We build packing lines for plants that blow-mould plastic bottles. Stacking the empty bottles by hand is now the slow step, so we want an enclosed, fully automatic palletising cell.

1. Volume: 12 cells a year.
2. Bottles are empty, upright, 110 to 150 mm tall, and topple easily. Our line delivers them 1,450 mm above the floor, at the rear right of the cell.
3. Pallets are 1,200 x 1,000 mm and 145 mm high. One person brings and removes them at the front with a hand pallet truck. No pit and no ramp.
4. Build full layers with a cardboard sheet between them, at least 1,100 mm high above the pallet. Sheets are 1,180 x 980 mm, up to 2 kg each, and arrive on a pallet.
5. A finished pallet weighs up to 250 kg in all. So does a fresh pallet of sheets.
6. One layer every 30 seconds.
7. Floor space is 3.8 m wide and 7.1 m long with everything shut. Pipes hang at 3.2 m, and nothing may touch them when opened.
8. The empty cell weighs no more than 2,000 kg.
9. It enters the hall in units through a doorway 2.2 m wide and 2.5 m high.
10. Supply is 415 V three-phase with neutral, 20 A, and air at 6 bar.
11. Nobody can reach moving parts: safety distances to ISO 13857. Opening any door or guard stops the cell, even if its controller has failed.
12. The hall is dry and indoors. Surfaces are wiped with mild cleaner, and no rust may form above or beside the bottles.
13. We are stainless steel fabricators. We can't make shafts over 1 m long, can't machine a frame after welding, and won't buy moulds or dies for a dozen cells a year.

**Design reasoning**

**What the cell has to carry**

1. Each lift carries 250 kg, or 2.45 kN. At 150 mm a bottle and 3 mm a card, 1,100 mm takes seven to eight layers, so I allow 250 / 7 = 36 kg a layer.

**Moving a layer that falls over when pushed**

2. The layer rides on a sliding plate. A pusher would shove 1,000 mm of loose bottles through one another. A gripping head would have to hold every bottle and carry the 36 kg. The plate, 8 mm aluminium 5052, carries the layer out over the pallet and runs back from under it, 1,060 mm each way.

3. Four sides hold the layer while the plate leaves: a fixed bar in front, two squaring bars with 50 mm of stroke, and a stripper bar that drops in behind. The box closes to 1,200 x 1,010 mm. A foam-faced gate holds the next rows by their tops.

4. The plate spans 1.23 m between its edge strips. Under 504 N/m² of plate and bottles it sags 5 × 504 × 1.23⁴ / (384 × 3,280) = 4.6 mm. The stack must therefore stop short of it.

5. The line fixes the belts at 1,450 mm, but the plate's top is at 1,417. The belts run down 2 degrees to a 6 mm nose bar, with 1 mm between belt and plate. A milled acetal ramp carries on the slope.

6. One 604 mm belt brings the bottles in, and a second joins it for the last stretch. A full-width belt all the way would double the width outside the fence.

**A pallet that sinks, without a pit**

7. The pallet goes down as the stack grows. A head that went down on a ram from above would reach up to 1,450 + 150 + 1,100 = 2,700 mm before any drive, close under the pipes.

8. A scissor table needs closed height, hence a pit or ramp. I use two forks outside the pallet, with ledges whose tops are 14 mm above the floor. The pallet rests 70 mm on each ledge, and the truck runs between them.

9. Each fork is 10 mm S355 plate. Its throat is 71 mm deep: 1,226 N × 600 mm / 8,400 mm³ = 88 MPa from the payload, against 355.

10. The chain pulls 752 mm behind the payload's middle, so the rollers take 1,226 × 752 / 245 = 3.8 kN. A 40 mm roller bears on 16.8 mm of its width and presses with 0.418 × √(3,800 × 200,000 / (16.8 × 20)) = 629 MPa. That would dent 304 tube, which bears 1.67 × 210 = 350. They run on bolted bars of 17-4PH stainless steel, aged to a yield of 1,170 MPa, which bear 1.67 × 1,170 = 1,950. With the carriage's weight counted as far out as the payload's, a roller takes at most 1,500 × 752 / 245 = 4.6 kN and presses with 692 MPa; it is rated at 5 kN. The bars are shimmed plumb because the frame can't be machined.

**Cards from a second bay**

11. A gantry lifts a card from the pile and lays it on a shelf above the belts. A puller then draws it over the stack. A single two-way gantry would put its whole trip into every cycle; the shelf keeps the next card ready.

12. The gantry beam, 50 x 120 x 3 tube, carries its head up to 965 mm beyond the nearer of two hangers, which are 1,430 mm apart. The 15 kg of carriage, head and card bends it there by 150 × 965² × (965 + 1,430) / (3EI) = 0.33 mm.

**Force needed, force available**

- Pallet lift: 3.0 kN with its carriage, × 0.058 m = 174 Nm. 1.5 kW through 43:1 gives 400 Nm at 0.2 m/s. The 20 Nm brake holds 20 × 43 / 0.058 = 14.8 kN.
- Card lift: the same load. 0.37 kW through 170:1 gives 390 Nm at 0.05 m/s.
- Chains: 1.5 kN each, against 29 kN. If their nickel plating cost a fifth of that, 23 kN would be left.
- Long belt, with its bottles held back: 84 kg × 9.81 × (0.3 + 0.3) = 494 N. The drum gives 65 / 0.065 = 1,000 N.
- Plate, running back under the held layer: (77 + 36) kg × 9.81 × 0.3 = 333 N, against 1,800 N.
- Gantry and puller: 20 kg × 5 m/s² = 100 N, against 370 N.
- Card head: about 60 N, against 415 N from a 32 mm cylinder.

**Closing it in**

13. The stacking bay has sheet walls, a front door and two glazed lids that swing up 60 degrees. Mesh with 40 mm openings guards the conveyor; what moves is covered or at least 200 mm behind it. Folded strips and bulkheads shut the nips of the infeed, which lies outside the fence.

14. Six guard switches and five emergency stops reach a safety relay. Without the PLC it cuts the drives, shuts the brakes and vents the air.

15. The cabinet hangs under the conveyor behind mesh doors. Cables run along the frames, and energy chains serve the gantry and the puller.

**Making a dozen a year**

- Frames: 304 box section, sawn, TIG welded and mostly painted. Thin walls get rivet nuts after painting.
- Walls, brackets and conveyor sides: laser-cut 304, folded where needed.
- Sliding faces: acetal and polyethylene. The long strips are held by metal sleeves in slots, so that they can grow.
- Shafts: the long ones are in two lengths under 1 m, joined by keyed sleeves.
- Bought: gear motors, servos, chains, bearings, rails, cylinders, belts, mesh and switchgear.

**Assembly and service**

1. Weld and paint the two bays. Level them on jack screws and join them with four M8 bolts.
2. Fit guide bars, lift shafts and carriages, then thread the chains.
3. Build the conveyor on its own legs, push it in from behind and bolt it to two uprights.
4. Add gate, stripper and squaring bars.
5. Slide the puller in through the hood opening, then fit the gantry.
6. Fit cabinet, air set, hood, doors, windows, lids and fences, then cables.
7. Set the squaring bars' regulators to 2 bar, test the stop circuit and proof load the lifts.

Jack screws tension the two conveyor belts from outside their loops.

**Check against the brief**

1. Twelve a year: met; no piece needs a mould or die of its own.
2. Bottles: height met, and place too, as they slide onto the infeed from the right at its rear end; 150 mm bottles pass at least 16 mm under the shelf's stiffeners. Stability is to be tested.
3. Pallets, no pit: met; the 1,200 mm pallet goes between guides 1,220 mm apart and onto ledges 14 mm above the floor, and the truck has at least 970 mm between these.
4. Stack height: met; 1,409 − 14 − 145 = 1,250 mm, less about 10 for sag and gap. Eight layers of 150 mm bottles with seven cards take 1,221; nine of 134 mm bottles with eight cards take the most, 1,230. Card handling is to be tested.
5. 250 kg: met by calculation for the forks, rollers, chains and drives of both lifts; the masts and welds are to be proof loaded.
6. 30 seconds: to be tested. The plate takes 4.6 s each way, the single belt needs 2 × 1,010 / 240 = 8.4 s to bring a layer twice its width, and the other moves take about 5 s: 23 s if nothing overlaps.
7. Space: met; 3.43 x 6.39 m, and 2.88 m high with the lids open.
8. Mass: adding up the pieces gives 1,720 kg, and a card bay roof of 1.5 mm sheet would add 27. That is under 2,000; to be weighed.
9. Doorway: met; units are under 1.8 m wide and at most 2.2 m high.
10. Supply: met; at rated load the busiest phase gives 8.4 A to the gear motors, 5.6 A to the servos and about 1 A to the controls, 15 A in all. Air use is to be tested.
11. Guarding: missed at the card bay; elsewhere to be tested, with stopping times. The bay is open on top, and an arm over its 2,185 mm rails can reach the card head, which works 280 mm behind the front one. A fixed roof of solid sheet must close the bay above the gantry before release. How it is stiffened and fastened has to be worked out; the model doesn't have it.
12. Rust: missed in part, at the lift chains. The bay frames and whatever the bottles touch are stainless, aluminium or plastic. Plain steel above or beside the bottles would rust once its grease was wiped off. So the puller's and the gantry's rails and blocks, the cylinders' yokes and rods, the guide bars and their rollers are hard stainless steel, and the chains and sprockets are nickel-plated; these pieces cost more. The forks and small fittings are painted or zinc-coated. But the nickel wears off between chain and teeth, and the bare steel can rust there once its oil is gone. Whether a stainless chain would carry the 1.5 kN without wearing too fast has to be worked out; the model doesn't have one.
13. Our shop: met; the drum hubs and the forks' roller holes are reamed after welding, but no frame is machined.

Two more trade-offs remain. The plate's sag uses up about half of the gap to the stack. Under the full 6 bar a 32 mm cylinder pushes with 804 × 0.6 = 482 N, and the 6 mm squaring bars would bend back 0.482 × 485⁴ / (8 × 200,000 × 1,800) = 9.3 mm at their ends, so their regulators are set to 2 bar. They then bend 9.3 × 2 / 6 = 3.1 mm, and each pushes with 482 × 2 / 6 = 161 N, where sliding a whole layer takes 36 × 9.81 × 0.3 = 106 N.

design.py (build123d, millimetres) builds the pieces and their assembly, and ends with product, the parts list, where each made piece names the folder of its shop programs. Its other words: bodies: what moves as one, the first standing still; joins: how the copies of a body hold; joints: a tree, each at 0 in the pose drawn; stops: copies that meet at the end of a range; loops: pins that close a linkage; couples: gears, screws, belts and cables; cables: drawn only; order: each copy with the way it comes from, and how far; show: about six seconds of the product at work; carries: the load of its use; yearly: how many are made in a year; spec: the ratings, loads, sizes and flows of such a product; drives: what moves each axis; tools: tool points with their payload; tolerances: datums, sizes and fits that matter, by piece. Part 1 of 8:

FILE: design.py
"""Enclosed high-infeed bottle a stacking bay, a card bay, two belts, a gantry and a card puller.

x runs to the right, y from the front door back along the belts, z up; the origin is on the floor at the middle of the front face.
"""

import math
from collections import namedtuple
from contextlib import contextmanager

from build123d import *


X, Y, Z = Vector(1, 0, 0), Vector(0, 1, 0), Vector(0, 0, 1)
SIDES = (1, -1)


def corners(a, b):
    """The four corners of an a by b rectangle about the origin."""
    return [(i * a / 2, j * b / 2) for i in SIDES for j in SIDES]


# Materials and finishes
STAINLESS, STEEL, SHAFT_STEEL = "stainless steel 304", "structural steel S355", "steel C45"
HARD_STAINLESS, AGED_STAINLESS = "stainless steel 440C", "stainless steel 17-4PH"
ALUMINIUM, PROFILE, ALUMINIUM_SHEET = "aluminium 6061-T6", "aluminium 6063-T6", "aluminium 5052-H32"
ACETAL, BRONZE = "acetal (POM)", "phosphor bronze"
WHITE, GREY, BRUSHED, ANODISED = "#f1eeeb paint", "#767c7e paint", "stainless steel", "aluminium"
BLACK, MOTOR_BLUE, DARK = "black plastic", "#56747e paint", "#5a5a5e paint"
NICKELLED = "steel"  # it looks like bright steel; the bought names ask for the plating

# Box sections: width, height, wall
FRAME_TUBE, BASE_TUBE = (60, 60, 2), (60, 60, 3)
LEG_TUBE = (50, 50, 2)
LIGHT_TUBE = (40, 40, 2)
CORNER = 1.5  # outer corner radius of a box section, in walls
SLEEVE, SLEEVE_HOLE = (14, 2.5), 14.5  # round an M8 bolt through a box section

# Sheet and plate
FOOT, TAB, WALL, SKIN, LINER, PANE = 10, 5, 1.2, 1.5, 1, 6
LEAD_IN = 0.5  # chamfer of bores and shaft ends
CLEAR = {4: 4.5, 5: 5.5, 6: 6.6, 8: 9, 10: 11, 12: 13.5, 14: 15.5, 16: 17.5}  # ISO 273 clearance holes

# Standard fasteners, A2-70, each screw with a locking patch (DIN 267-28): head diameter, head height and key, or width across flats and height
CAP_HEAD = {4: (7, 4, 3), 5: (8.5, 5, 4), 6: (10, 6, 5), 8: (13, 8, 6), 10: (16, 10, 8), 12: (18, 12, 10), 14: (21, 14, 12), 16: (24, 16, 14)}
BUTTON_HEAD = {5: (9.5, 2.75, 3), 6: (10.5, 3.3, 4), 8: (14, 4.4, 5)}
NUT = {5: (8, 4.7), 6: (10, 5.2), 8: (13, 6.8), 12: (18, 10.8)}
FLANGE_NUT = {10: (15, 10, 21.8, 1.5), 14: (21, 14, 29.9, 2.1), 16: (24, 16, 34.5, 2.4)}  # DIN 6923, over the slots of the take-ups: flats, height, flange, rim
WIDE_WASHER, EARTH_WASHER = (5.3, 15, 1.2), (6.4, 11, 0.7)  # ISO 7093 M5; DIN 6798 A 6.4
STANDARD = {"Cap screw": "ISO4762", "Button screw": "ISO7380", "Sunk screw": "ISO10642", "Set screw": "ISO4026", "Nut": "ISO4032"}
KEY = {16: (5, 5, 3), 25: (8, 7, 4), 40: (12, 8, 5)}  # DIN 6885 by shaft: width, height, depth in the shaft
COUPLING = {25: (40, 88, 6), 40: (70, 112, 8)}  # by shaft: outside, length, set screw; shafts over 1000 are in two lengths

# Inserts in walls of 2 and 3 mm, set after welding and painting: a rivet nut for each screw, a bush for each cable hole
RIVET_NUT, RIVET_GRIP = {5: (7, 9), 6: (9, 11), 8: (11, 13)}, 3  # hole and length as set; where the thread starts
M5, M6, M8 = (f"Rivet nut M{d}" for d in RIVET_NUT)
BUSH, DEEP_BUSH, BUSH_HOLE, OUTLET_HOLE = "Cable bush", "Deep cable bush", 25, 15
INSERT_HOLE = {BUSH: BUSH_HOLE, DEEP_BUSH: BUSH_HOLE, **{f"Rivet nut M{d}": hole for d, (hole, _) in RIVET_NUT.items()}}
INSERTS = {}  # by piece: (insert, points, way into the wall)

# Plastic strips and facings are screwed down on flanged sleeves: one in a round hole, the others in slots that let them grow
STRIP_FLOOR, STRIP_HOLE, STRIP_RECESS, STRIP_SLIDE = 3, 7.8, 13, 4
BARREL_R, RIM_R, RIM = (STRIP_HOLE - 0.3) / 2, (STRIP_RECESS - 1) / 2, 1
STRIP_SLEEVE_LENGTH = RIM + STRIP_FLOOR + 0.2
STRIP_SLEEVE_PROFILE = [(CLEAR[5] / 2, 0), (RIM_R, 0), (RIM_R, RIM), (BARREL_R, RIM), (BARREL_R, STRIP_SLEEVE_LENGTH), (CLEAR[5] / 2, STRIP_SLEEVE_LENGTH)]

# Each foot has an M12 jack screw, by which its frame is levelled before it is shimmed and anchored
FOOT_JACK, WIDE_FOOT_JACK = (14, -70, 0), (0, 105, 0)
JACKS = {"Foot": FOOT_JACK, "Conveyor foot": FOOT_JACK, "Wide foot": WIDE_FOOT_JACK}

# Stacking bay
BAY_HALF, HEIGHT, SILL = 850, 2200, 1490
FRONT_TUBE, HINGE_POST_TUBE, HEADER_TUBE, LINTEL_TUBE = (150, 50, 2), (150, 50, 3), (50, 150, 2), (50, 70, 2)
REAR_POST_TUBE, REAR_RAIL_TUBE, SPINE_TUBE = (140, 80, 3), (80, 120, 2), (140, 40, 3)
FRONT_DEPTH, REAR_Y, LINTEL_Z = FRONT_TUBE[1], 1230, 1565
DOORWAY = BAY_HALF - FRONT_TUBE[0]
PORTAL = BAY_HALF - REAR_POST_TUBE[0]
PORTAL_BACK = REAR_Y + REAR_POST_TUBE[1]
PORTAL_Y = (REAR_Y + PORTAL_BACK) / 2
FRONT_POST_X, REAR_POST_X = (BAY_HALF + DOORWAY) / 2, (BAY_HALF + PORTAL) / 2
HEADER_Z = HEIGHT - HEADER_TUBE[1] / 2
BAY_LENGTH, BAY_MIDDLE = REAR_Y - FRONT_DEPTH, (REAR_Y + FRONT_DEPTH) / 2
SILL_X, SILL_Z = BAY_HALF - WALL - HEADER_TUBE[0] / 2, SILL - HEADER_TUBE[1] / 2
SILL_FACE = SILL_X - HEADER_TUBE[0] / 2
CAP = 2
LINER_SCREWS_Y, LINER_SCREWS_Z = (-450, 450), (FOOT + 25, 1360)
LEDGE_SCREWS_Y, LEDGE_SCREW_Z = (-345, -115, 115, 345), 1460
SILL_PINS = [(812, s * 190, SILL) for s in SIDES]
JUNCTION_TUBE, JUNCTION_X, JUNCTION_Y = (80, 80, 2), 845, 1450
JUNCTION_TIES_Z, JUNCTION_PLATE, JUNCTION_FLANGE, JUNCTION_BOLTS = (400, 1400), 10, (60, 100), (-32, 32)
JUNCTION_TIE_X = JUNCTION_X - CAP - JUNCTION_FLANGE[0] / 2
DUCT_LINE, DUCT_HEIGHT = [(0, -135), (72, -135), (72, 0)], 510
JUNCTION_TAB_Z = (1360, 1430)

# Hood, in plan from its left leg to its right
HOOD_HEIGHT, HOOD_Z, HOOD_OUT, HOOD_FACET, HOOD_CHEEK = 446, 1825, 260, 250, 60
HOOD_HALF = DOORWAY - SKIN / 2
HOOD_LINE = [(-HOOD_HALF, 45), (-HOOD_HALF, -HOOD_CHEEK), (-HOOD_FACET, -HOOD_OUT), (HOOD_FACET, -HOOD_OUT), (HOOD_HALF, -HOOD_CHEEK), (HOOD_HALF, 45)]
HOOD_SCREWS = (-170, 0, 170)

# Hinges and guard switches
HINGE_RISE, HINGE_REACH, HINGE_PITCH = 8, 17, 40
LID_HINGE_X, LID_HINGES_Y = 71, (-435, 0, 435)
SWITCH_SIZE, SWITCH_PITCH, SWITCH_OFFSET = (75, 120, 30), 50, 22
LID_SWITCH_Z, LID_CABLE_Z, DOOR_SWITCH_Z, DOOR_SWITCH_EDGE = 2098, 2018, 1230, 20
TARGET_SIZE, TARGET_PITCH, TARGET_SEAT = (20, 50, 8), 30, 4

# Controls
POWER_Z, SIGNAL_Z, AIR_Z = 1182, 1193, 1225
POWER_HOLE_X, POWER_HOLE_Z, BAY_SIGNAL_X = 15, 1100, 25  # the rear posts' bushes keep their cables out of the chain anchors' way
PANEL_Z, STOP_Z, ISOLATOR_Z, BOX_PITCH, BOND_Z = 1340, 1100, 800, 100, 1000
BAY_SIGNAL_Z, BAY_STOP_X, CARD_STOP_X, BAY_STOP_Z = 1140, -748, -5, 1000
GUARD_TABS_Z, GUARD_TAB_HOLE = (300, 1000, 1900), 13

# M18 x 1 sensors in welded tabs
SENSOR_D, SENSOR_LENGTH, SENSOR_NUT, SENSOR_TABS = 18, 100, 4, {"Sensor tab": 38, "Middle sensor tab": 60, "Long sensor tab": 90}

# Hangers of the puller beam
HANGER_X, HANGER_Z, HANGER_PLATE, BEAM_SLOT = 90, 1880, 10, 35

# Card bay: its middle, and the distances between the centres of its posts
CARD_X, CARD_FRONT, CARD_WIDTH, CARD_DEPTH, CARD_HEIGHT = 1680, 1475, 1450, 1475, 2185
POST = FRAME_TUBE[0]
CARD_MIDDLE = CARD_FRONT + (POST + CARD_DEPTH) / 2
CARD_BACK = CARD_FRONT + POST + CARD_DEPTH
CARD_EAVES = CARD_HEIGHT - POST
LEFT_SILL, REAR_SILL = 1545, 1630
CLIP_SCREW = 15  # from the edge of the opening
CLIP_LINE = POST / 2 - CLIP_SCREW
SIDE_CLIPS, REAR_CLIPS = (-535, 0, 535), (-520, 0, 520)
SIDE_CLIPS_Z, REAR_CLIPS_Z = (1640, 2000), (1775, 1985)
PIANO_X, PIANO_Z, PIANO_LENGTH, PIANO_SCREWS, PIANO_STAGGER = 10, 750, 1140, (-480, -240, 0, 240, 480), 30
CARD_SWITCH_Z = 2000

# The right wall stands proud of the frame
BULGE, BULGE_HEIGHT, BULGE_SCREWS_Z = 60, 1462, (100, 740, 1380)
BULGE_LINE = [(0, -755), (0, -680), (BULGE, -620), (BULGE, 620), (0, 680), (0, 755)]
INNER_PANELS = (240, 635, 240)

# Lifts; each side is laid out from the inner face of its fork, and y is that of the stacking bay
PALLET_FORK, CARD_FORK, CARD_SHIFT = 676, 631, 1440
LIFT_TRAVEL = 1250
PALLET_Y = (110, 1110)
FORK, FORK_BOTTOM, LEDGE_SECTION = 10, 8, (146, 6)
PALLET_GUIDE, PALLET_GUIDE_X, PALLET_GUIDE_LINE = (3, 40), 610, [(16, 130), (0, 230), (0, 1090)]
FORK_OUTLINE = [(PALLET_Y[0], FORK_BOTTOM), (1230, FORK_BOTTOM), (1230, 80), (1352, 80), (1352, 375), (1195, 375), (1185, 135), (PALLET_Y[0], 60)]
BACKSTOP_TUBE = (60, 100, 3)
FLAG, FLAG_Y, FLAG_Z, FLAG_GAP, DOWN_SWITCH_Z = 30, 1222, 85, 6, 92
GUIDE_BAR, GUIDE_GAP, GUIDE_Z, GUIDE_SCREWS_Z = (20, 50), 4, (75, 1625), range(100, 1601, 250)
MAST_X = FORK + GUIDE_GAP + GUIDE_BAR[0]
MAST_TUBE = (30, 80, 3)
ROLLER_D, ROLLER_WIDTH, ROLLER_SIDE, ROLLER_COLLAR, ROLLER_PLAY = 40, 20, 0.8, (22, 16), 0.25  # KRE40
ROLLERS = [(PORTAL_Y + s * (GUIDE_BAR[1] / 2 + ROLLER_D / 2 + ROLLER_PLAY), z) for z in (105, 350) for s in SIDES]
ROLLER_STUD, ROLLER_PAD = 36.5, (136, 44, 8)
ROLLER_THREAD, ROLLER_NUT = (18, [(0, 0, -ROLLER_STUD)], Z, 19), (18, [(0, 0, 0)], Z, 16)
PAD_Z, PAD_FACE, PAD_STUD = 225, GUIDE_GAP - 0.3, (10, [(0, 0, 0)], -Z, FORK)
CHAIN_PITCH, SPROCKET_TEETH, CHAIN_ROLLER, CHAIN_PLATE, CHAIN_INSIDE, CHAIN_WIDTH = 19.05, 19, 12.07, 16, 11.7, 15.6  # ISO 606 12B-1
CHAIN_PIN, LINK_PLATE, LINK_LENGTH, LINK_PLATFORM = 5.72, 1.8, 35, 13.5  # its K2 attachment link
SPROCKET_R = CHAIN_PITCH / 2 / math.sin(math.pi / SPROCKET_TEETH)
CHAIN_X, SHAFT_Y, SHAFT_Z, CHAIN_CENTRES = 36, 1420, 125, round(75.5 * CHAIN_PITCH)
CHAIN_Y = SHAFT_Y - SPROCKET_R
ANCHOR_SIZE, ANCHOR_Z, ANCHOR_SCREWS = (52, 35, 80), 225, corners(2 * CHAIN_PITCH, CHAIN_PITCH)
ANCHOR_Y, ANCHOR_BOLTS = CHAIN_Y - LINK_PLATFORM, [(-20, s * 28) for s in SIDES]
CHEEK_X, CHEEK, BEARING_X, BEARING_CHEEK, IDLER_SLOT = 50, 12, 64, 15, 10
CHEEK_ROOT, CHEEK_TOE, BEARING_TOE_Z, IDLER_TOE_Z = PORTAL_BACK - SHAFT_Y, 15, -100, 205  # the toes run out along the masts
BEARING_CHEEK_OUTLINE = [(CHEEK_ROOT, BEARING_TOE_Z), (CHEEK_ROOT + CHEEK_TOE, BEARING_TOE_Z), (-30, -50), (92, -50), (92, 55), (CHEEK_ROOT, 55)]
IDLER_CHEEK_SIZE = (CHEEK_ROOT, 40), (ANCHOR_Z + ANCHOR_SIZE[2] / 2 + LIFT_TRAVEL - SHAFT_Z - CHAIN_CENTRES, 55)
LIFT_SHAFT, LIFT_SHAFT_END, SPROCKET_HUB, SPROCKET_KEY, LIFT_KEY = 40, 113, 34, 36, 100
LIFT_BEARING = dict(length=175, width=100, bolts=144, hole=19, flange=16, height=36, ring=52)  # UCFL208, for M16
LIFT_MOTOR_X, LIFT_BOX, TORQUE_PLATE = -300, 150, 10
LIFT_MOTOR_TAPS = (10, [(LIFT_BOX / 2, y, z) for y, z in corners(120, 100)], -X, 20)
LIFT_COUPLING_KEY, SPROCKET_KEY_X = COUPLING[LIFT_SHAFT][1] / 4, CHAIN_X - 14
PALLET_FAR_KEYWAYS, CARD_FAR_KEYWAYS = ([(x, SPROCKET_KEY) for x in (LIFT_COUPLING_KEY, fork + SPROCKET_KEY_X)] for fork in (PALLET_FORK, CARD_FORK))
PALLET_KEYWAYS, CARD_KEYWAYS = ([(-x, length) for x, length in far] + [(LIFT_MOTOR_X, LIFT_KEY)] for far in (PALLET_FAR_KEYWAYS, CARD_FAR_KEYWAYS))
UPRIGHT_X, UPRIGHT_Y, TIE_TOP, TIE_BOLT_Z = 440, 1265, 1299, 1225
FLAG_X, UP_SWITCH_Z = UPRIGHT_X - LEG_TUBE[0] / 2 - SENSOR_TABS["Sensor tab"], TIE_TOP + SENSOR_TABS["Sensor tab"]
BACK_SCREWS_Z, MAST_TOP, UPRIGHT_CAP = (150, 1200), 1642, 6
CARD_LINER_LINES = {s: [(s * (CARD_FORK + FORK - ROLLER_STUD - 4.5), -LINER / 2), (s * LINER / 2, -LINER / 2), (s * LINER / 2, -10)] for s in SIDES}

# Conveyor frame
BELT_TOP, BAND, BED, WEB, FLANGE = 1450, 1, 2, 3, 28
TABLE_HALF, BELT_X, BELT_WIDTH = 640, 310, 604
INFEED_RIGHT = TABLE_HALF - 2 * BELT_X
TABLE_Y, INFEED_Y = (1345, 3810), (3810, 6130)
SIDE_LINE = [(FLANGE, BELT_TOP - WEB / 2), (WEB / 2, BELT_TOP - WEB / 2), (WEB / 2, TIE_TOP + WEB / 2), (FLANGE, TIE_TOP + WEB / 2)]
LEFT_SIDE_LINE = [(-x, z) for x, z in SIDE_LINE]
EAR_Y, EAR_Z = 1135, 1380  # the ears carry the sides on between the forks and over the pallet's backstop
FLANGE_X = 18  # of what is screwed to a flange, from the inside of the web
TIE_Z = TIE_TOP - LEG_TUBE[1] / 2
CABINET_LEGS_Y, CABINET_LEG_X, INFEED_LEG_Y = (2080, 2780), -315, 5080
BEARER_BAR, TABLE_BARS_Y, INFEED_BARS_Y = (40, 20, 2), (2230, 2680, 3120, 3540), (3860, 4520, 5160, 5880)
BAR_Z = BELT_TOP - BAND - BED - BEARER_BAR[1] / 2
BED_SCREW = 13  # from the web
END_TUBE, TABLE_END_Z = (100, 40, 2), 1422
ENTRY_Y, ENTRY_SCREWS_Y = 5640, (5655, 6110)

# Drums and rollers
DRUM_TUBE, LAGGING, GLUE_LINE, DRUM_LENGTH, DRUM_SHAFT, SNUB_D = (120, 3), 5, 0.05, 610, 25, 50
RETURN_Z, RETURN_STRAP, RETURN_BLOCK = 1424, (30, 3), 10
DRUM_R, SNUB_Z = DRUM_TUBE[0] / 2 + LAGGING, RETURN_Z - SNUB_D / 2
TABLE_DRUM, TABLE_SNUB = (3636, BELT_TOP - BAND - DRUM_R), (3400, SNUB_Z)
INFEED_DRUM, TAIL = (5330, 1368), (6080, BELT_TOP - BAND - SNUB_D / 2)
INFEED_SNUBS, AXLE_END = [(INFEED_DRUM[0] - s * 88, SNUB_Z) for s in SIDES], 16
NIP_GUARD, NIP_GUARD_SCREWS = 260, (-110, 110)
TAIL_GUARD, TAIL_GUARD_LINE = 250, [(0, -16), (17, -16), (17, -31), (45, -31)]  # from the web and the tail roller's axis
TAIL_GUARD_Y = INFEED_BARS_Y[-1] + (TAIL_GUARD - BEARER_BAR[0]) / 2
DRUM_BEARING = dict(length=130, width=68, bolts=99, hole=16, flange=14, height=27, ring=34)  # UCFL205, for M14
TAKE_UP, JACK_REACH, JACK_LENGTH = 12, 25, 40  # the jack screws are threaded all along
TABLE_JACK_Y, TAIL_JACK_Y = TABLE_DRUM[0] - DRUM_BEARING["length"] / 2, TAIL[0] - AXLE_END / 2
ARM_REACH, ARM_STANDOFF, ARM, WORM_BOX, WORM_KEY, HUB_KEY, SHAFT_END = 100, 47, 5, 92, 70, 28, 38
WORM_X = ARM_STANDOFF + ARM + WORM_BOX / 2
WORM_TAPS = (8, [(-WORM_BOX / 2, y, z) for y, z in corners(60, 60)], X, 14)

# Size 20 profile rails, AT10 belts
RAIL_PITCH, RAIL_SPACING, RAIL_SEAT, BLOCK_HEIGHT, BLOCK_LENGTH, BUFFER_REACH, BUFFER_TOP = 60, 4, 9, 30, 78, 31, 25.5
RAIL_HALF = [(10, 0), (10, 5), (7.5, 7.5), (7.5, 10), (10, 12.5), (10, 17.5)]
OVERTRAVEL, BUFFER, BUFFER_PLAY = 5, 20, 0.5  # a block meets its rubber buffer a little past the working position
RAIL_TOP, SADDLE_FACE = RAIL_HALF[-1][1], BUFFER_REACH - OVERTRAVEL - BUFFER
RAIL_COUNTERBORE, SADDLE_HOLE = 9.5, 6.6  # the rail places a stop, so its screw has room in it
SADDLE_LENGTH, SADDLE_WIDTH, SADDLE_Z, SADDLE_SLOT, SADDLE_SPIGOT = 16, 40, (5, BUFFER_TOP), 21, (RAIL_COUNTERBORE - 0.3, 8)
BLOCK_TAPS = (5, [(x, y, BLOCK_HEIGHT) for x, y in corners(36, 32)], -Z, 8)
SLIDER_TAPS, SLIDER_FLOAT = (*BLOCK_TAPS[:3], 10), 1
PULLEY_TEETH, PULLEY_R, PULLEY_Z, BELT, TOOTHED_WIDTH, IDLER_SLEEVE = 20, 31, 25, 2, 25, 45
PULLEY_RATIO = 360 / (PULLEY_TEETH * 10)  # degrees a millimetre
CLAMP_SIZE, CLAMP_SCREWS, CLAMP_PLATE = (160, 45), [(x, s * 16) for x in (-65, 0, 65) for s in SIDES], 8  # eight teeth, 1470 N, on each end of the belt

# Transfer plate
TRANSFER_TRAVEL, TRANSFER_Y, TRANSFER_BLOCKS, TRANSFER_X = 1060, 1460, 120, 500
TRANSFER_SHAFT, TRANSFER_IDLER_Y, BEARER_TUBE = (3000, 1341), 1350, (40, 70, 2)
BEARER_END, SEAT_BAR, TRANSFER_SPACING, BEARING_PLATE = 2900, (30, 10), 2, 5
BEARER_Z, SKID_Y, SKID_SIZE, SKID_SCREWS = TIE_TOP + BEARER_TUBE[1] / 2, 1340, (30, 200), (-15, 75)
TRANSFER_RAIL_HOLE = (6.6, 11)  # hole and counterbore: 1.5 of room round each M5 button screw
SKID_HEIGHT = SEAT_BAR[1] + BLOCK_HEIGHT
BEARER_FACE = TRANSFER_X - BEARER_TUBE[0] / 2
TRANSFER_BELT_X = BEARER_FACE - PULLEY_Z
PLATE, PLATE_HALF, PLATE_Y, PLATE_EDGE, PLATE_BEVEL = 8, 635, (65, 1570), 2, 30
PLATE_Z = TIE_TOP + BEARER_TUBE[1] + SEAT_BAR[1] + BLOCK_HEIGHT
PLATE_TOP = PLATE_Z + PLATE
PLATE_SCREWS = [(x + dx, y + dy) for x, y in corners(2 * TRANSFER_X, TRANSFER_BLOCKS) for dy, dx, _ in BLOCK_TAPS[1]]
PLATE_CLAMP_Y = 15  # the belts' clamps lie behind the middle of the blocks, clear of the idlers
PLATE_CLAMP_SCREWS = [(s * TRANSFER_BELT_X + x, PLATE_CLAMP_Y + y) for s in SIDES for y, x in CLAMP_SCREWS]
TRANSFER_CLAMP = PLATE_Z - TRANSFER_SHAFT[1] - PULLEY_R - BELT
STRIP_SIZE, STRIP_X, STRIP_SCREWS, REAR_STRIP_Y = (20, 740, 8), 626, (-320, 0, 320), 1720
LEDGE_TOP = PLATE_Z - STRIP_SIZE[2]
LEDGE_LINE = [(-WEB / 2, SILL - 10), (-WEB / 2, LEDGE_TOP - WEB / 2), (STRIP_X - 11 - SILL_FACE, LEDGE_TOP - WEB / 2)]
LONG_SHAFT = (-TABLE_HALF - WEB - WORM_X - WORM_BOX / 2 - 2, TABLE_HALF + WEB + SHAFT_END)
COUPLING_X = -110
COUPLING_KEYWAYS = {s: (COUPLING_X + s * COUPLING[DRUM_SHAFT][1] / 4, HUB_KEY) for s in SIDES}
MOTOR_KEYWAYS = [(-TABLE_HALF - WEB - WORM_X, WORM_KEY), COUPLING_KEYWAYS[-1]]
TRANSFER_KEYWAYS, TRANSFER_FAR_KEYWAYS = [*MOTOR_KEYWAYS, (-TRANSFER_BELT_X, HUB_KEY)], [COUPLING_KEYWAYS[1], (TRANSFER_BELT_X, HUB_KEY)]

# What stands on the conveyor's flanges
RAIL_POSTS = {"left table": (1650, 2350, 3300), "right table": (1650, 2350), "left infeed": (4560, 5420), "right infeed": (3915, 4500, 5480)}
POST_PITCH = 46
FULL_Y, QUEUE_Y = 2250, 3180  #: a whole layer lies between the gate and the first pair

# Guided cylinders: piston rod, guide rods and screws, the last two as diameter and distance from the middle
Guided = namedtuple("Guided", "bore section rod guides screws taps")
GUIDED_SECTION, GUIDED_SCREW, YOKE = (110, 50), 23, 12
YOKE_TAPS = (6, [(x, y, -YOKE) for x, y in corners(44, 20)], Z, YOKE)
BORE_32 = Guided(32, GUIDED_SECTION, 12, (16, 39), (6, GUIDED_SCREW), YOKE_TAPS)
BORE_20 = Guided(20, (83, 36), 10, (12, 27), (5, 14), (5, [(x, y, -YOKE) for x, y in corners(68, 18)], Z, YOKE))
SQUARING_STROKE, SQUARING_LENGTH, SQUARING_X, SQUARING_SCREWS = 50, 85, 703, (15, 65)

# Drum hubs
HUB_R = DRUM_TUBE[0] / 2 - DRUM_TUBE[1] - 0.1
HUB_PROFILE = [(12.5, -12), (HUB_R - 1, -12), (HUB_R, -11), (HUB_R, 0), (20, 0), (20, 19), (19, 20), (12.5 + LEAD_IN, 20), (12.5, 20 - LEAD_IN)]
HUB_X = DRUM_LENGTH / 2 + 4
TABLE_KEYWAYS = [COUPLING_KEYWAYS[1], *((BELT_X + s * HUB_X, HUB_KEY) for s in SIDES)]
INFEED_KEYWAYS = [(INFEED_RIGHT + WEB + WORM_X, WORM_KEY), *((-BELT_X + s * HUB_X, HUB_KEY) for s in SIDES)]

# The belts run down to a knife edge just above the transfer plate, and the dead plate carries their slope on
SLOPE, NOSE_D, NOSE_GAP, NOSE_PLATE, NOSE_END, CREST_BAR_Y = 2, 6, 1, 3, 2160, 2140
GRADE = math.tan(math.radians(SLOPE))
NOSE = (1425, PLATE_TOP + NOSE_GAP + BAND + NOSE_D / 2)
NOSE_PLANE = Plane((0, *NOSE), X, Z.rotate(Axis.X, SLOPE))  # the underside of the nose plate
NOSE_TIP, CREST_Z = NOSE_PLANE.from_local_coords((0, NOSE_D / 2, NOSE_PLATE / 2)), BELT_TOP - BAND - NOSE_PLATE / 2
CREST_Y = NOSE_TIP.Y + (CREST_Z - NOSE_TIP.Z) / GRADE
NOSE_LINE = [(NOSE_TIP.Y, NOSE_TIP.Z), (CREST_Y, CREST_Z), (NOSE_END, CREST_Z)]
NOSE_SKID, NOSE_SKIDS_X, NOSE_SOLE, NOSE_SCREWS = (12, 400, 16), (-STRIP_X, 0, STRIP_X), (10, 135), (230, 370)
DEAD_PLATE, DEAD_PLATE_HALF, DEAD_PLATE_Y, TOE = 8, 625, (1220, 1420), 1
SIDE_GUIDE, SIDE_GUIDE_Z, EAR_SCREWS, DEAD_PLATE_SCREWS = (35, 280, 40), 1437, (-55, 55), (615, (-40, 40))
SIDE_GUIDE_Y, RAMP_HALF = EAR_Y + SIDE_GUIDE[1] / 2, TABLE_HALF - SIDE_GUIDE[0]
DEAD_PLATE_HOLES = {s: [(s * DEAD_PLATE_SCREWS[0], SIDE_GUIDE_Y - DEAD_PLATE_Y[0] + y) for y in DEAD_PLATE_SCREWS[1]] for s in SIDES}

# Guide rails
RAIL_Z, RAIL_ROD, RAIL_FLAT, RAIL_EDGE = 1497, (12, 65), (5, 50), 602
RAIL_TUBE, RAIL_BEND, RAIL_TUBES_Z = (16, 1.5), 150, (1480, 1540)
RAIL_PATH = [(2, 5600), (2, 3550), (RAIL_EDGE + 8, 2560), (RAIL_EDGE + 8, 1270)]
GUSSET_REACH, GUSSET_Z, STAY_Y, STAY = 50, 1350, 3770, (4, 40)
STAY_FOOT = TABLE_END_Z + (END_TUBE[1] + STAY[0]) / 2
STAY_LINE = [(STAY[0] / 2, RAIL_TUBES_Z[1]), (STAY[0] / 2, RAIL_Z + 5), (125, STAY_FOOT), (160, STAY_FOOT)]

# Card shelf
SHELF, SHELF_Z, SHELF_Y, SHELF_POSTS_Y, SHELF_TUBE = 2, 1639, (1250, 2570), (1370, 1940, 2540), (20, 20, 2)
SHELF_BEAM, SHELF_BEAM_Y = (60, 30, 3), 1600  # under the puller's cups
CARD_SIZE = (1180, 980)
SHELF_NOSE, SHELF_NOSE_Y, SHELF_NOSE_SCREW = (80, 10), 1235, 1263
POST_X = TABLE_HALF + FLANGE_X

# Stripper and gate, for bottles 100 to 165 tall; each stands on a guided cylinder at either sill
STRIPPER_TUBE, STRIPPER_STROKE, STRIPPER_ARM = (20, 40, 2), 150, 6
GATE_Y, GATE_BAR, GATE_PAD, GATE_STROKE = 1230, (70, 20), 12, 125
LIFTER_PAD, LIFTER_PAD_Y, LIFTER_PITCH, LIFTER_Z, LIFTER_ENDS, LIFTER_SCREWS = (10, 174, 70), 1140, 90, 1468, 45, (15, 55)
LIFTER_X = SILL_FACE - LIFTER_PAD[0] - BORE_20.section[1] / 2
LIFTERS_Y = {"stripper": LIFTER_PAD_Y - LIFTER_PITCH / 2, "gate": LIFTER_PAD_Y + LIFTER_PITCH / 2}
STRIPPER_Y, STRIPPER_TOP, GATE_Z = PALLET_Y[1] + STRIPPER_TUBE[0] / 2, LIFTER_Z + YOKE, LIFTER_Z + YOKE + GATE_STROKE
YOKE_SCREWS = [(x, y) for y, x, _ in BORE_20.taps[1]]
GATE_HALF = [(560, -GATE_BAR[0] / 2), (600, -89), (790, -89), (790, -2), (740, -2), (720, -48), (TABLE_HALF, -48), (TABLE_HALF, GATE_BAR[0] / 2)]

# Squaring and retaining bars
BAR_SIZE, FACING, BAR_SPACER, BAR_MIDDLE, BAR_Y = (1000, 100, 6), 10, 25, 1472, 605
BAR_SCREWS = {s: [(k * 22 + s * (BAR_Y - BAY_MIDDLE), LEDGE_TOP + 35 - BAR_MIDDLE) for k in SIDES] for s in SIDES}
FACE_SCREWS_X = (-400, 0, 400)
FACE_SCREWS = [(x, 0) for x in FACE_SCREWS_X]
SIGHT_HOLE, SIGHT_HOLES = 24, [(s * (BAR_Y - FRONT_DEPTH - SENSOR_TABS["Long sensor tab"]), 0) for s in SIDES]
RETAINER_TUBE, RETAINER_LENGTH, RETAINER_Z, RETAINER_SCREWS = (40, 100, 2), 1330, 1500, range(-600, 601, 300)

# Servo drives of the gantry and the puller
DRIVE_BLOCK, POCKET_R, POCKET_DEPTH, PILOT = ((-45, 85), 100, (0, 60)), 39, 44, 50
BLOCK_SCREWS, GEARBOX_SCREWS, GEARBOX_FLANGE = [(65, s * 25) for s in SIDES], corners(70.7, 70.7), 10
GEARBOX_Z = DRIVE_BLOCK[2][1]

# Gantry
TRAVERSE_TRAVEL, TRAVERSE_BLOCKS, AXIS_Z = CARD_X, 160, 1990
HANGER_TUBE = (40, 60, 3)
BEAM_TUBE, BEAM_FACE, BEAM_Z, BEAM_X = (50, 120, 3), 2190, 2010, (-190, 2415)
AXIS_PROFILE, AXIS_X, TRAVERSE_IDLER_X, TRAVERSE_DRIVE_X = 40, (-230, 1870), -290, 1920
CARRIAGE, CARRIAGE_HALF, CARRIAGE_Z = 10, 115, (1800, 2105)
CARRIAGE_Y = BEAM_FACE - AXIS_PROFILE - BLOCK_HEIGHT
HEAD_STROKE, HEAD_LENGTH, HEAD_SCREWS = 300, 385, (110, 350)
HEAD_Z, HEAD_Y = CARRIAGE_Z[1] - HEAD_LENGTH, CARRIAGE_Y - CARRIAGE - GUIDED_SECTION[1] / 2
HEAD_FRAME, HEAD_CUPS, HEAD_STEM, CUP_HEIGHT = 6, corners(800, 540), 18, 24
TRAVERSE_CLAMP, TRAVERSE_CLAMP_SCREW, TOP_SCREW = (180, 68, 25), 75, 80
TOP_PLATE, DRIVER_X = 6, 175
CHAIN_MIDDLE, CHAIN_SECTION, CHAIN_BEND, CHAIN_LINK = 2010, (50, 35), 75, 45
CHAIN_FLOOR, CHAIN_TURN_X, CHAIN_FIXED_X = 1890, 1130, 1030
CHAIN_END, CHAIN_LUG, FIXED_SCREWS, END_SCREWS = 11, 10, (-18, 18), (-14, 14)
DRIVER = CARRIAGE_Z[1] - CHAIN_FLOOR - CHAIN_SECTION[1] - 2 * CHAIN_BEND - CHAIN_END
TROUGH_LINE = [(-34, 28), (-34, -1), (34, -1), (34, 28)]
EJECTOR_PITCH, GANTRY_EJECTOR, PULLER_EJECTOR = 50, (-85, 1860), (-190, 40)

# Card puller
PULLER_TRAVEL, PULLER_BLOCKS, PULLER_START, PULLER_Y = 1440, 100, 260, 1390
PULLER_BEAM, PULLER_BEAM_Y, PULLER_DRIVE_Y, PULLER_IDLER_Y = (120, 80), (-170, 1850), -70, 1830
PULLER_Z = HANGER_Z - PULLER_BEAM[1] / 2
PULLER_TOP = HANGER_Z - PULLER_BEAM[1] - BLOCK_HEIGHT
PULLER_CLAMP = PULLER_Z - PULLEY_R - BELT - PULLER_TOP
PULLER_HALF = [(590, -125), (590, -70), (430, 40), (430, 105)]
CUP_BAR_HALF = [(575, -120), (575, -80), (395, -60), (395, 80), (260, 80), (260, -60), (200, -80)]
PULLER_CUPS = [(s * x, -100) for s in SIDES for x in (85, 550)]
CUP_CYLINDER, CUP_GUIDE, CUP_STROKE, CUP_BAR, CUP_BAR_GAP, PULLER_STEM = (290, 60), (368, 60), 100, 8, 7, 56
CUP_CYLINDER_TAPS = (8, corners(46.5, 46.5), Z, 14)  # ISO 15552, bore 50
CUP_SPIGOT, CUP_SHOULDER = (40, 29), 37  # its B, L2 and WH
CUP_THREAD, ROD_NUT = (16, [(0, 0, -CUP_SHOULDER)], -Z, 32), (16, [(0, 0, 0)], Z, 8)  # M16 x 1.5
CUP_SPACER = CUP_SHOULDER - CARRIAGE - CUP_BAR_GAP
CUP_CYLINDER_LENGTH = CUP_STROKE + 106
CUP_CYLINDER_TOP_TAPS = (8, [(x, y, CUP_CYLINDER_LENGTH) for x, y in CUP_CYLINDER_TAPS[1]], -Z, 14)
GUIDE_TAPS = (5, [(0, s * 16) for s in SIDES], Z, 10)

# The puller's cable chain, under the spine
PULLER_CHAIN_X, PULLER_BEND, PULLER_TURN_Y, PULLER_FIXED_Y = -150, 48, 845, 1072
PULLER_FLOOR = PULLER_TOP + CUP_SPACER + CUP_CYLINDER_LENGTH - CHAIN_END - CHAIN_SECTION[1] - 2 * PULLER_BEND
PULLER_TROUGH_LINE = [*TROUGH_LINE[:3], (TROUGH_LINE[3][0], 44)]

# Cabinet under the conveyor; its own x runs toward the front of the machine, y up and z out of its back wall
CABINET_Z, CABINET_SCREWS = 850, (-350, 350)
CABINET_X, CABINET_Y = CABINET_LEG_X - LEG_TUBE[0] / 2, sum(CABINET_LEGS_Y) / 2
CABINET, CABINET_DEPTH, CABINET_RIM, COVER_SCREWS, COVER_HOLE = 760, 300, 20, corners(740, 600), 7.5
CABINET_BOLTS = [(CABINET_Y - y, z) for y in CABINET_LEGS_Y for z in CABINET_SCREWS]
BACKPLATE, BACKPLATE_SIZE, STANDOFF, BACKPLATE_SCREWS = 8, 690, 20, corners(650, 650)
BACKPLATE_X = CABINET_X - STANDOFF - BACKPLATE
ENTRY, MAINS_LANE, BOND_LANE = ((POWER_Z - CABINET_Z - 14, SIGNAL_Z - CABINET_Z + 11), (20, 250)), 203, 225
FAN, FAN_SCREWS, OUTLET = (-260, 140), corners(105, 105), 230
BODY_BOND, COVER_BOND = (-236, -362), (100, -320)
CABINET_TAPS = [(6, [(*BODY_BOND, STANDOFF)], -Z, 16), (8, [(x, y, STANDOFF) for x, y in BACKPLATE_SCREWS], -Z, 16), (6, [(x, y, CABINET_DEPTH) for x, y in COVER_SCREWS], -Z, 8)]
DRIVE_ROW, DRIVE_HEIGHT, DRIVE_PITCH = 170, 170, 186
DRIVES = {"pallet lift": ("Lift inverter", 248), "puller": ("Servo drive", 169), "card lift": ("Inverter", 90), "transfer": ("Inverter", 0),
          "table belt": ("Inverter", -90), "infeed belt": ("Inverter", -180), "traverse": ("Servo drive", -259)}
DIN_ROWS, DIN_LENGTH, DIN_SCREWS, DIN_HEIGHT = (-60, -240), 570, (-270, 0, 270), 90
SWITCHGEAR = {"mains": ("Main breaker", -250, 0), "K1": ("Contactor", -180, 0), "K2": ("Contactor", -135, 0), "drives": ("Drive breaker", -45, 0),
              "control": ("Control breaker", 60, 0), "24 V": ("Power supply", 160, 0),
              "safety": ("Safety relay", -200, 1), "PLC": ("Controller", 0, 1), "brakes": ("Brake relays", 220, 1)}
STRIP_PLACE, TERMINALS_LENGTH, TERMINALS_HEIGHT, TERMINALS_PITCH = (318, -100), 300, 50, 316
EARTH, EARTH_BAR, EARTH_SCREWS, EARTH_WAYS = (-215, -320), (120, 12, 12), (-52, 52), range(-35, 36, 14)
TRAY_X, TRAY_Z, TRAY_WIDTH = (-668, -355), POWER_Z - 8, 40
CABLE_BRACKET_LINE = [(-646, TIE_TOP - WEB / 2), (TRAY_X[0], TIE_TOP - WEB / 2), (TRAY_X[0], TRAY_Z), (TRAY_X[1], TRAY_Z), (TRAY_X[1], POWER_Z + 18)]
EDGE_STRIP_LENGTH, EDGE_STRIP_DEPTH, EDGE_STRIP_WALL = 295, 10, 2
CABLE_BRACKETS_Y = (1660, 2000, 3300, 4450)

# Air panel beside it
AIR_PLATE, AIR_BOND = 6, (-70, 232)
AIR_PANEL, AIR_PANEL_Z, ISLAND, ISLAND_AT, AIR_SET, AIR_SET_AT = (350, (-100, 250)), 800, (260, 100, 70), (10, 150), (230, 60, 75), (10, -60)
AIR_PANEL_Y = CABINET_LEGS_Y[0] - (LEG_TUBE[0] + AIR_PANEL[0]) / 2
ISLAND_SCREWS, AIR_SET_SCREWS = corners(220, ISLAND[1] + 16), [(s * 85, AIR_SET[1] / 2 + 8) for s in SIDES]

# Leads: diameter and look
MAINS, MOTOR, ENCODER, SIGNAL, WIRE, EARTH_WIRE = (12, "black rubber"), (9, "#8a8d90 plastic"), (7, "#8a8d90 plastic"), (5, "#b4b6b8 plastic"), (5, "black rubber"), (4, "#7aa83a plastic")
HOSE, MAIN_AIR, AIR, PILOT_AIR, REED = (12, "#3a6fb0 plastic"), (8, "#d5d9dc plastic"), (6, "#d5d9dc plastic"), (4, "#d5d9dc plastic"), (4, "#b4b6b8 plastic")
CORD = (6, "black rubber")

# Front door
DOOR_HALF, DOOR_Z, SLOT_HALF, SLOT_TOP = 694, (15, 1524), 141, 1450
DOOR_TUBE, DOOR_SWING, CARD_DOOR_SWING, LEAF_SWING = LIGHT_TUBE[0], 193.5, 251.9, 110
DOOR_BACK = SKIN + DOOR_TUBE
SLOT_STILE_X = SLOT_HALF + DOOR_TUBE / 2
SLOT_PANE, SLOT_SCREWS_Z = (356, (50, 1455)), (150, 555, 960, 1365)
SLOT_SCREWS = [(s * SLOT_STILE_X, z) for s in SIDES for z in SLOT_SCREWS_Z]
PIVOT, PIVOTS_Z, PIVOT_BRACKET, PIVOT_ARM = (788, -40), (18, 1501), 6, 8
PIVOT_FLOAT = 5  # the lower pivot carries and locates the door; the upper bush floats on a longer shoulder
PIVOT_BRACKETS_Z = (PIVOTS_Z[0], PIVOTS_Z[1] - PIVOT_FLOAT)
BUSH_SEAT = 25
BUSH_BORE, BUSH_FIT = 16.1, BUSH_SEAT + 0.07
BUSH_PROFILE = [(BUSH_BORE / 2, 0), (25, 0), (25, 3), (BUSH_FIT / 2, 3), (BUSH_FIT / 2, 14.5), (12, 15.5), (BUSH_BORE / 2 + LEAD_IN, 15.5), (BUSH_BORE / 2, 15.5 - LEAD_IN)]
HANDLE_Z, HANDLE_ROD, HANDLE_BEND = 1230, 12, 18
HANDLE_PATH = [(0, -70), (50, -70), (50, 70), (0, 70)]

# Card door
CARD_DOOR_HALF, CARD_DOOR_Z, CARD_STILE_TUBE, CARD_RAIL_TUBE, CARD_SLOT_HALF = 690, (22, 2118), (50, 40, 2), (40, 50, 2), 122
CARD_STILE = CARD_STILE_TUBE[0]
WINDOW_HALF = CARD_DOOR_HALF - CARD_STILE
DOOR_CLIPS, DOOR_CLIPS_Z = (-500, 0, 500), (1637, 1945)
CARD_TARGET, TARGET_PACKER = (-12, CARD_SWITCH_Z + 20), 10
PIANO_GAP, PIANO_REACH, STRAP, STRAP_SCREWS_Z = 10, 26, 3, (130, 435, 740, 1045, 1350)

# Lids and glazing
LID_TUBE, LID_IN, LID_HALF = (30, 30, 2), 73, 585
LID = LID_TUBE[0]
LID_END = LID_HALF - LID / 2
LID_CLIPS_Y, LID_CLIPS_X, LID_CLIPS_Z = (-489, -163, 163, 489), (220, 460, 700), (1660, 1890, 2110)
CLIP_ROOT, PANE_DEPTH, LID_BEND = 10, 6, 12  # the pane's edge from the frame; its middle below the frame's face
LID_CLIP_ROOT = 6  # ISO 13857: the gate moves close behind the lids, so no finger may pass their panes
LID_PANE_LINE = [(LID_IN + LID + LID_CLIP_ROOT, HEIGHT - PANE_DEPTH), (BAY_HALF - PANE_DEPTH, HEIGHT - PANE_DEPTH), (BAY_HALF - PANE_DEPTH, SILL + LID + LID_CLIP_ROOT)]
GRIP_PITCH, LID_TARGET_X, LID_SWING = 120, 758, 60
STRUT_FOOT, STRUT_EYE, STRUT_Y, STRUT_WIDTH = Vector(330, 0, 2125), Vector(670, 0, 2152), 1218, 20
LID_AXIS = Vector(LID_HINGE_X, 0, HEIGHT + HINGE_RISE)
STRUT_SHUT = (STRUT_EYE - STRUT_FOOT).length
STRUT_STROKE = (LID_AXIS + (STRUT_EYE - LID_AXIS).rotate(Axis.Y, -LID_SWING) - STRUT_FOOT).length - STRUT_SHUT

# Mesh guards
GUARD_X, RIGHT_GUARD_X, GUARD_POST_TUBE = DOOR_TUBE / 2 - BAY_HALF, 860, (40, 100, 2)
LEAF_WIDTH, LEAF_HEIGHT, LEAF_GAP = 720, 2120, 3
LEAF_HINGES_Z, MESH_OPENING, MESH_WIRE = (-960, 960), 40, 3  # ISO 13857: what moves is covered, or lies 200 or more behind the mesh
MESH_PITCH = MESH_OPENING + MESH_WIRE
MESH_SIZE = (LEAF_WIDTH - 2 * DOOR_TUBE - 2, (LEAF_HEIGHT - 3 * DOOR_TUBE) / 2 - 2)
MESH_Z, MESH_TABS_Y, MESH_TABS_Z = (LEAF_HEIGHT - DOOR_TUBE) / 4, (-245, 245), (-380, 0, 380)
MESH_SCREWS = [(s * (LEAF_WIDTH - DOOR_TUBE) / 2, z) for s in SIDES for z in MESH_TABS_Z] + [(y, MESH_Z) for y in MESH_TABS_Y]
GUARD_DOORS_Y = PORTAL_BACK + DOOR_TUBE + LEAF_WIDTH + 2 * LEAF_GAP
GUARD_POST_Y = GUARD_DOORS_Y + LEAF_WIDTH + 2 * LEAF_GAP + GUARD_POST_TUBE[1] / 2
GUARD_DOOR_Z = HEIGHT - DOOR_TUBE - 5 - LEAF_HEIGHT / 2
LEAF_AXES = {s: Vector(-BAY_HALF - HINGE_RISE, GUARD_DOORS_Y + s * (LEAF_WIDTH + 1.5 * LEAF_GAP), GUARD_DOOR_Z) for s in SIDES}
STOP_LINE, GUARD_SWITCHES = [(WEB / 2, 55), (WEB / 2, 0), (130, 0)], (68.5, 64)
LEAF_TARGET = (LEAF_GAP + LEAF_WIDTH / 2 - GUARD_SWITCHES[1] - SWITCH_OFFSET, -8)  # from the middle of a door's top rail
GUARD_STOP, GUARD_RAIL_Z, GUARD_CABLE_Y = Pos(GUARD_X + DOOR_TUBE / 2, GUARD_DOORS_Y, HEIGHT - 60), HEIGHT - DOOR_TUBE / 2, (2230, 2840)
RIGHT_GUARD_TAB_X, GUARD_BOX_Y = RIGHT_GUARD_X - DOOR_TUBE / 2 + GUARD_POST_TUBE[1], GUARD_POST_Y + 15
REAR_MESH, REAR_MESHES_Z, REAR_MESH_SCREWS = (2 * TABLE_HALF - 42, 580), (370, 955), corners(2 * TABLE_HALF, 400)  # under the conveyor
END_POST = Vector(RIGHT_GUARD_X, CARD_BACK + LEAF_WIDTH + 1.5 * DOOR_TUBE, 0)
INFILL_Y, INFILL_Z = TABLE_Y[1] - CAP, (70, BELT_TOP)  # between the table's legs and the fences
CHAIN_GUARD, CHAIN_GUARD_Z, CHAIN_GUARD_SCREWS_Z, CHAIN_GUARD_HOLE = 4, (15, 1760), (240, 680, 1080, 1700), 7.5
CHAIN_GUARD_LINE = [(CHAIN_GUARD / 2, -10), (CHAIN_GUARD / 2, 14), (8, 32), (8, 300), (110, 300)]


# ---------------------------------------------------------------- features, used inside BuildPart

def span(size):
    return size if isinstance(size, tuple) else (-size / 2, size / 2)


def block(x, y, z, mode=Mode.ADD):
    """A box; each size is a centred length or (from, to)."""
    ends = [span(s) for s in (x, y, z)]
    with Locations(tuple((a + b) / 2 for a, b in ends)):
        Box(*(abs(b - a) for a, b in ends), mode=mode)


def rods(d, points, way, length, mode=Mode.ADD):
    with Locations(*(Plane(p, z_dir=way) for p in points)):
        Cylinder(d / 2, length, align=(Align.CENTER, Align.CENTER, Align.MIN), mode=mode)


def rod(d, start, way, length):
    rods(d, [start], way, length)


def holes(d, points, way, depth):
    rods(d, points, way, depth, Mode.SUBTRACT)


def insert_holes(name):
    for insert, points, way in INSERTS[name]:
        holes(INSERT_HOLE[insert], points, way, RIVET_GRIP + 1)


def sunk_holes(d, points, way, depth):
    """Clearance holes, countersunk for ISO 10642 heads that lie 0.3 below the face."""
    holes(CLEAR[d], points, way, depth)
    r = 1.12 * d + 0.3
    with Locations(*(Plane(p, z_dir=way) for p in points)):
        Cone(r, 1, r - 1, align=(Align.CENTER, Align.CENTER, Align.MIN), mode=Mode.SUBTRACT)


def prism(sketch, axis, size, mode=Mode.ADD):
    """Extrudes a sketch drawn in (y, z), (x, z) or (x, y) along X, Y or Z."""
    start, end = span(size)
    plane = Plane.YZ if axis == X else Plane.XZ if axis == Y else Plane.XY
    extrude(Pos(axis * start) * plane.location * sketch, end - start, dir=axis, mode=mode)


def outline(points, radius=0):
    with BuildSketch() as sketch:
        with BuildLine():
            Polyline(*points, close=True)
        make_face()
        if radius:
            fillet(sketch.vertices(), radius)
    return sketch.sketch


def oblong(u, v, radius=0):
    (u0, u1), (v0, v1) = span(u), span(v)
    return outline([(u0, v0), (u1, v0), (u1, v1), (u0, v1)], radius)


def both_halves(half):
    return half + [(-x, y) for x, y in half[::-1]]


def slot(a, b, width):
    with BuildSketch() as sketch:
        SlotCenterPoint((Vector(a) + Vector(b)) / 2, b, width)
    return sketch.sketch

def sliding_holes(along, stations, top):
    """Stepped holes for flanged sleeves, in a strip from z = 0 to top; all but the middle one are slots."""
    for width, floor in ((STRIP_HOLE, 0), (STRIP_RECESS, STRIP_FLOOR)):
        holes(width, [Z * floor], Z, top)
        for station in filter(None, stations):
            prism(slot(*(along * (station + s * STRIP_SLIDE / 2) for s in SIDES), width), Z, (floor, top), Mode.SUBTRACT)


def hexagon(across):
    with BuildSketch() as sketch:
        RegularPolygon(across / 2, 6, major_radius=False)
    return sketch.sketch


def tube(section, axis, size):
    w, h, wall = section
    with BuildSketch() as sketch:
        RectangleRounded(w, h, CORNER * wall)
        RectangleRounded(w - 2 * wall, h - 2 * wall, (CORNER - 1) * wall, mode=Mode.SUBTRACT)
    prism(sketch.sketch, axis, size)


def sleeved_holes(points, way, across):
    """Bolt holes through a box section, wide enough for a sleeve in the first wall."""
    holes(CLEAR[8], points, way, across)
    holes(SLEEVE_HOLE, points, way, across / 2)


def sleeve(section):
    """It stands on the far wall of a box section, so that the bolt doesn't crush it."""
    (d, wall), length = SLEEVE, section[0] - section[2]
    turned([(d / 2 - wall, 0), (d / 2, 0), (d / 2, -length), (d / 2 - wall, -length)])


def mitre(point, away):
    """Saws off what lies beyond the plane through a point."""
    split(bisect_by=Plane(point, z_dir=away), keep=Keep.BOTTOM)


def bend_radius(thickness):
    return math.ceil(1.3 * thickness)


def folded(line, thickness, radius=0):
    """The section of a sheet whose middle follows a line of points."""
    points = [Vector(p) for p in line]
    normals = [Z.cross(b - a).normalized() for a, b in zip(points, points[1:])]
    pairs = list(zip([normals[0], *normals], [*normals, normals[-1]]))
    faces = {s: [p + (m + n) * (s * thickness / 2 / (1 + m.dot(n))) for p, (m, n) in zip(points, pairs)] for s in SIDES}
    with BuildSketch() as sketch:
        add(outline(faces[1] + faces[-1][::-1]))
        for s in SIDES:
            for p, (m, n) in list(zip(faces[s], pairs))[1:-1]:
                inside = m.cross(n).Z * s > 0
                fillet(sketch.vertices().sort_by_distance(p)[0], (radius or bend_radius(thickness)) + (0 if inside else thickness))
    return sketch.sketch


def turned(profile, mode=Mode.ADD):
    """Revolves (radius, z) points about Z."""
    revolve(Plane.XZ.location * outline(profile), Axis.Z, mode=mode)


def wrapped(wheels, lift):
    """The area inside a band that runs anticlockwise round wheels (u, v, radius), lifted off them; a negative radius lies outside the loop."""
    runs = []
    for (u, v, r), (u2, v2, r2) in zip(wheels, wheels[1:] + wheels[:1]):
        angle = math.atan2(v2 - v, u2 - u) - math.acos((r - r2) / math.hypot(u2 - u, v2 - v))
        out = Vector(math.cos(angle), math.sin(angle))
        runs.append((Vector(u, v) + out * (r + lift), Vector(u2, v2) + out * (r2 + lift)))
    with BuildSketch() as sketch:
        with BuildLine():
            for (a, b), (c, _) in zip(runs, runs[1:] + runs[:1]):
                Line(a, b)
                TangentArc(b, c, tangent=b - a)
        make_face()
    return sketch.sketch


def band(wheels, inner, outer):
    with BuildSketch() as sketch:
        add(wrapped(wheels, outer))
        add(wrapped(wheels, inner), mode=Mode.SUBTRACT)
    return sketch.sketch


def keyed_bore(d, size):
    """A bore along Z with a DIN 6885 keyway toward +X."""
    start, end = span(size)
    width, height, depth = KEY[d]
    holes(d, [(0, 0, start)], Z, end - start)
    block((0, d / 2 + height - depth + 0.3), width, size, Mode.SUBTRACT)


def key_outline(d, length, x=0):
    width = KEY[d][0]
    return slot((x - (length - width) / 2, 0), (x + (length - width) / 2, 0), width)


def keyed_shaft(d, size, keyways):
    """A bright bar along X with keyways (x, length) on top."""
    start, end = span(size)
    r = d / 2
    revolve(outline([(start, 0), (end, 0), (end, r - LEAD_IN), (end - LEAD_IN, r), (start + LEAD_IN, r), (start, r - LEAD_IN)]), Axis.X)
    for x, length in keyways:
        prism(key_outline(d, length, x), Z, (d / 2 - KEY[d][2], d), Mode.SUBTRACT)


def coupling(d):
    """A keyed sleeve about Z, with a set screw over each shaft."""
    outside, length, _ = COUPLING[d]
    rod(outside, (0, 0, -length / 2), Z, length)
    keyed_bore(d, length)
    screw, points, way, _ = coupling_taps(d)
    holes(screw, points, way, outside / 2)


def coupling_taps(d):
    outside, length, screw = COUPLING[d]
    return screw, [(-outside / 2, 0, s * length / 4) for s in SIDES], X, (outside - d) / 2


def finned_motor(d, centre, z):
    """The ribbed housing of a three-phase motor, along Z."""
    with BuildSketch() as sketch:
        with Locations(centre):
            Circle(d / 2 - 9)
            with PolarLocations(d / 2 - 6, 16):
                Rectangle(12, 4)
    prism(sketch.sketch, Z, z)


def flange_housing(length, width, bolts, hole, flange, height, ring):
    """A two-bolt flange bearing on z = 0, its bolts along Y."""
    tip = (length - bolts) / 2
    prism(wrapped([(0, -bolts / 2, tip), (0.5, 0, width / 2 - 0.5), (0, bolts / 2, tip), (-0.5, 0, width / 2 - 0.5)], 0), Z, (0, flange))
    rod(width - 4, (0, 0, 0), Z, height)
    holes(ring + 0.1, [(0, 0, 0)], Z, height)
    holes(ring + 10.1, [(0, 0, 7.95)], Z, 12.1)
    holes(hole, [(0, s * bolts / 2, 0) for s in SIDES], Z, flange)


def bearing_insert(bore, ring, height):
    rod(ring, (0, 0, 2), Z, height - 2)
    rod(ring + 10, (0, 0, 8), Z, 12)  # the ball race
    holes(bore, [(0, 0, 0)], Z, height)


def shoulder_screw(d, length, thread, thread_length, head, head_height):
    """ISO 7379, its shoulder standing on z = 0."""
    rod(thread, (0, 0, 0), -Z, thread_length)
    rod(d - 0.04, (0, 0, 0), Z, length)
    rod(head, (0, 0, length), Z, head_height)
    prism(hexagon(d / 2), Z, (length + head_height / 2, length + head_height), Mode.SUBTRACT)


# ---------------------------------------------------------------- standard fasteners

def make_cap_screw(d, length):
    head, height, key = CAP_HEAD[d]
    with BuildPart() as piece:
        rod(d, (0, 0, 0), -Z, length)
        rod(head, (0, 0, 0), Z, height)
        prism(hexagon(key), Z, (0.45 * height, height), Mode.SUBTRACT)
    return piece.part


def make_button_screw(d, length):
    head, height, key = BUTTON_HEAD[d]
    with BuildPart() as piece:
        turned([(0, -length), (d / 2, -length), (d / 2, 0), (head / 2, 0), (0.46 * head, 0.4 * height), (0.22 * head + 0.1, height), (0, height)])
        prism(hexagon(key), Z, (0.4 * height, height), Mode.SUBTRACT)
    return piece.part


def make_sunk_screw(d, length):
    with BuildPart() as piece:
        turned([(0, -length), (d / 2, -length), (d / 2, -0.62 * d), (1.12 * d, 0), (0, 0)])
        prism(hexagon(0.6 * d), Z, (-0.4 * d, 0), Mode.SUBTRACT)
    return piece.part


def make_set_screw(d, length):
    with BuildPart() as piece:
        rod(d, (0, 0, 0), -Z, length)
        prism(hexagon(d / 2), Z, (-d / 2, 0), Mode.SUBTRACT)
    return piece.part


def make_nut(d):
    across, height = NUT[d]
    with BuildPart() as piece:
        prism(hexagon(across), Z, (0, height))
        holes(d, [(0, 0, 0)], Z, height)
    return piece.part


def make_flange_nut(d):
    across, height, flange, rim = FLANGE_NUT[d]
    with BuildPart() as piece:
        prism(hexagon(across), Z, (0, height))
        rod(flange, (0, 0, 0), Z, rim)
        holes(*flange_nut_thread(d))
    return piece.part


def flange_nut_thread(d):
    return d, [(0, 0, 0)], Z, FLANGE_NUT[d][1]


def make_washer(bore, outside, thickness):
    with BuildPart() as piece:
        rod(outside, (0, 0, 0), Z, thickness)
        holes(bore, [(0, 0, 0)], Z, thickness)
    return piece.part


def rivet_nut(d):
    """Flush with the face z = 0; its thin rim and the bulge behind the wall are left out"""
    outside, length = RIVET_NUT[d]
    turned([(CLEAR[d] / 2, 0), (outside / 2, 0), (outside / 2, -length), (d / 2, -length), (d / 2, -RIVET_GRIP), (CLEAR[d] / 2, -RIVET_GRIP)])


def rivet_thread(d):
    return d, [(0, 0, -RIVET_GRIP)], -Z, RIVET_NUT[d][1] - RIVET_GRIP


def cable_bush(wall):
    """Four barbed fingers catch behind the wall."""
    r, back = BUSH_HOLE / 2, -wall - 0.1
    turned([(10.7, 1.5), (14, 1.5), (14, 0), (r - 0.1, 0), (r - 0.1, back), (r + 0.4, back), (r - 0.5, back - 5), (10.7, back - 5)])
    for size in ((3, 30), (30, 3)):
        block(*size, (back - 5, 0), Mode.SUBTRACT)


def make_rivet_nut_m5():
    with BuildPart() as piece:
        rivet_nut(5)
    return piece.part


def make_rivet_nut_m6():
    with BuildPart() as piece:
        rivet_nut(6)
    return piece.part


def make_rivet_nut_m8():
    with BuildPart() as piece:
        rivet_nut(8)
    return piece.part


def make_cable_bush():
    with BuildPart() as piece:
        cable_bush(2)
    return piece.part


def make_deep_cable_bush():
    with BuildPart() as piece:
        cable_bush(3)
    return piece.part


# ---------------------------------------------------------------- stacking bay

def box_nuts(x, y, heights, way):
    """Two rivet nuts behind each control box."""
    return M5, [(x, y, z + s * BOX_PITCH / 2) for z in heights for s in SIDES], way


def foot_plate():
    prism(oblong(FRAME_TUBE[0], (-95, 30), 3), Z, (0, FOOT))
    holes(12, [FOOT_JACK], Z, FOOT)
    holes(CLEAR[12], [(-FOOT_JACK[0], FOOT_JACK[1])], Z, FOOT)  # for an M12 floor anchor


def front_post(section):
    tube(section, Z, (FOOT, HEIGHT))
    mitre((0, 0, HEADER_Z), Z - X)
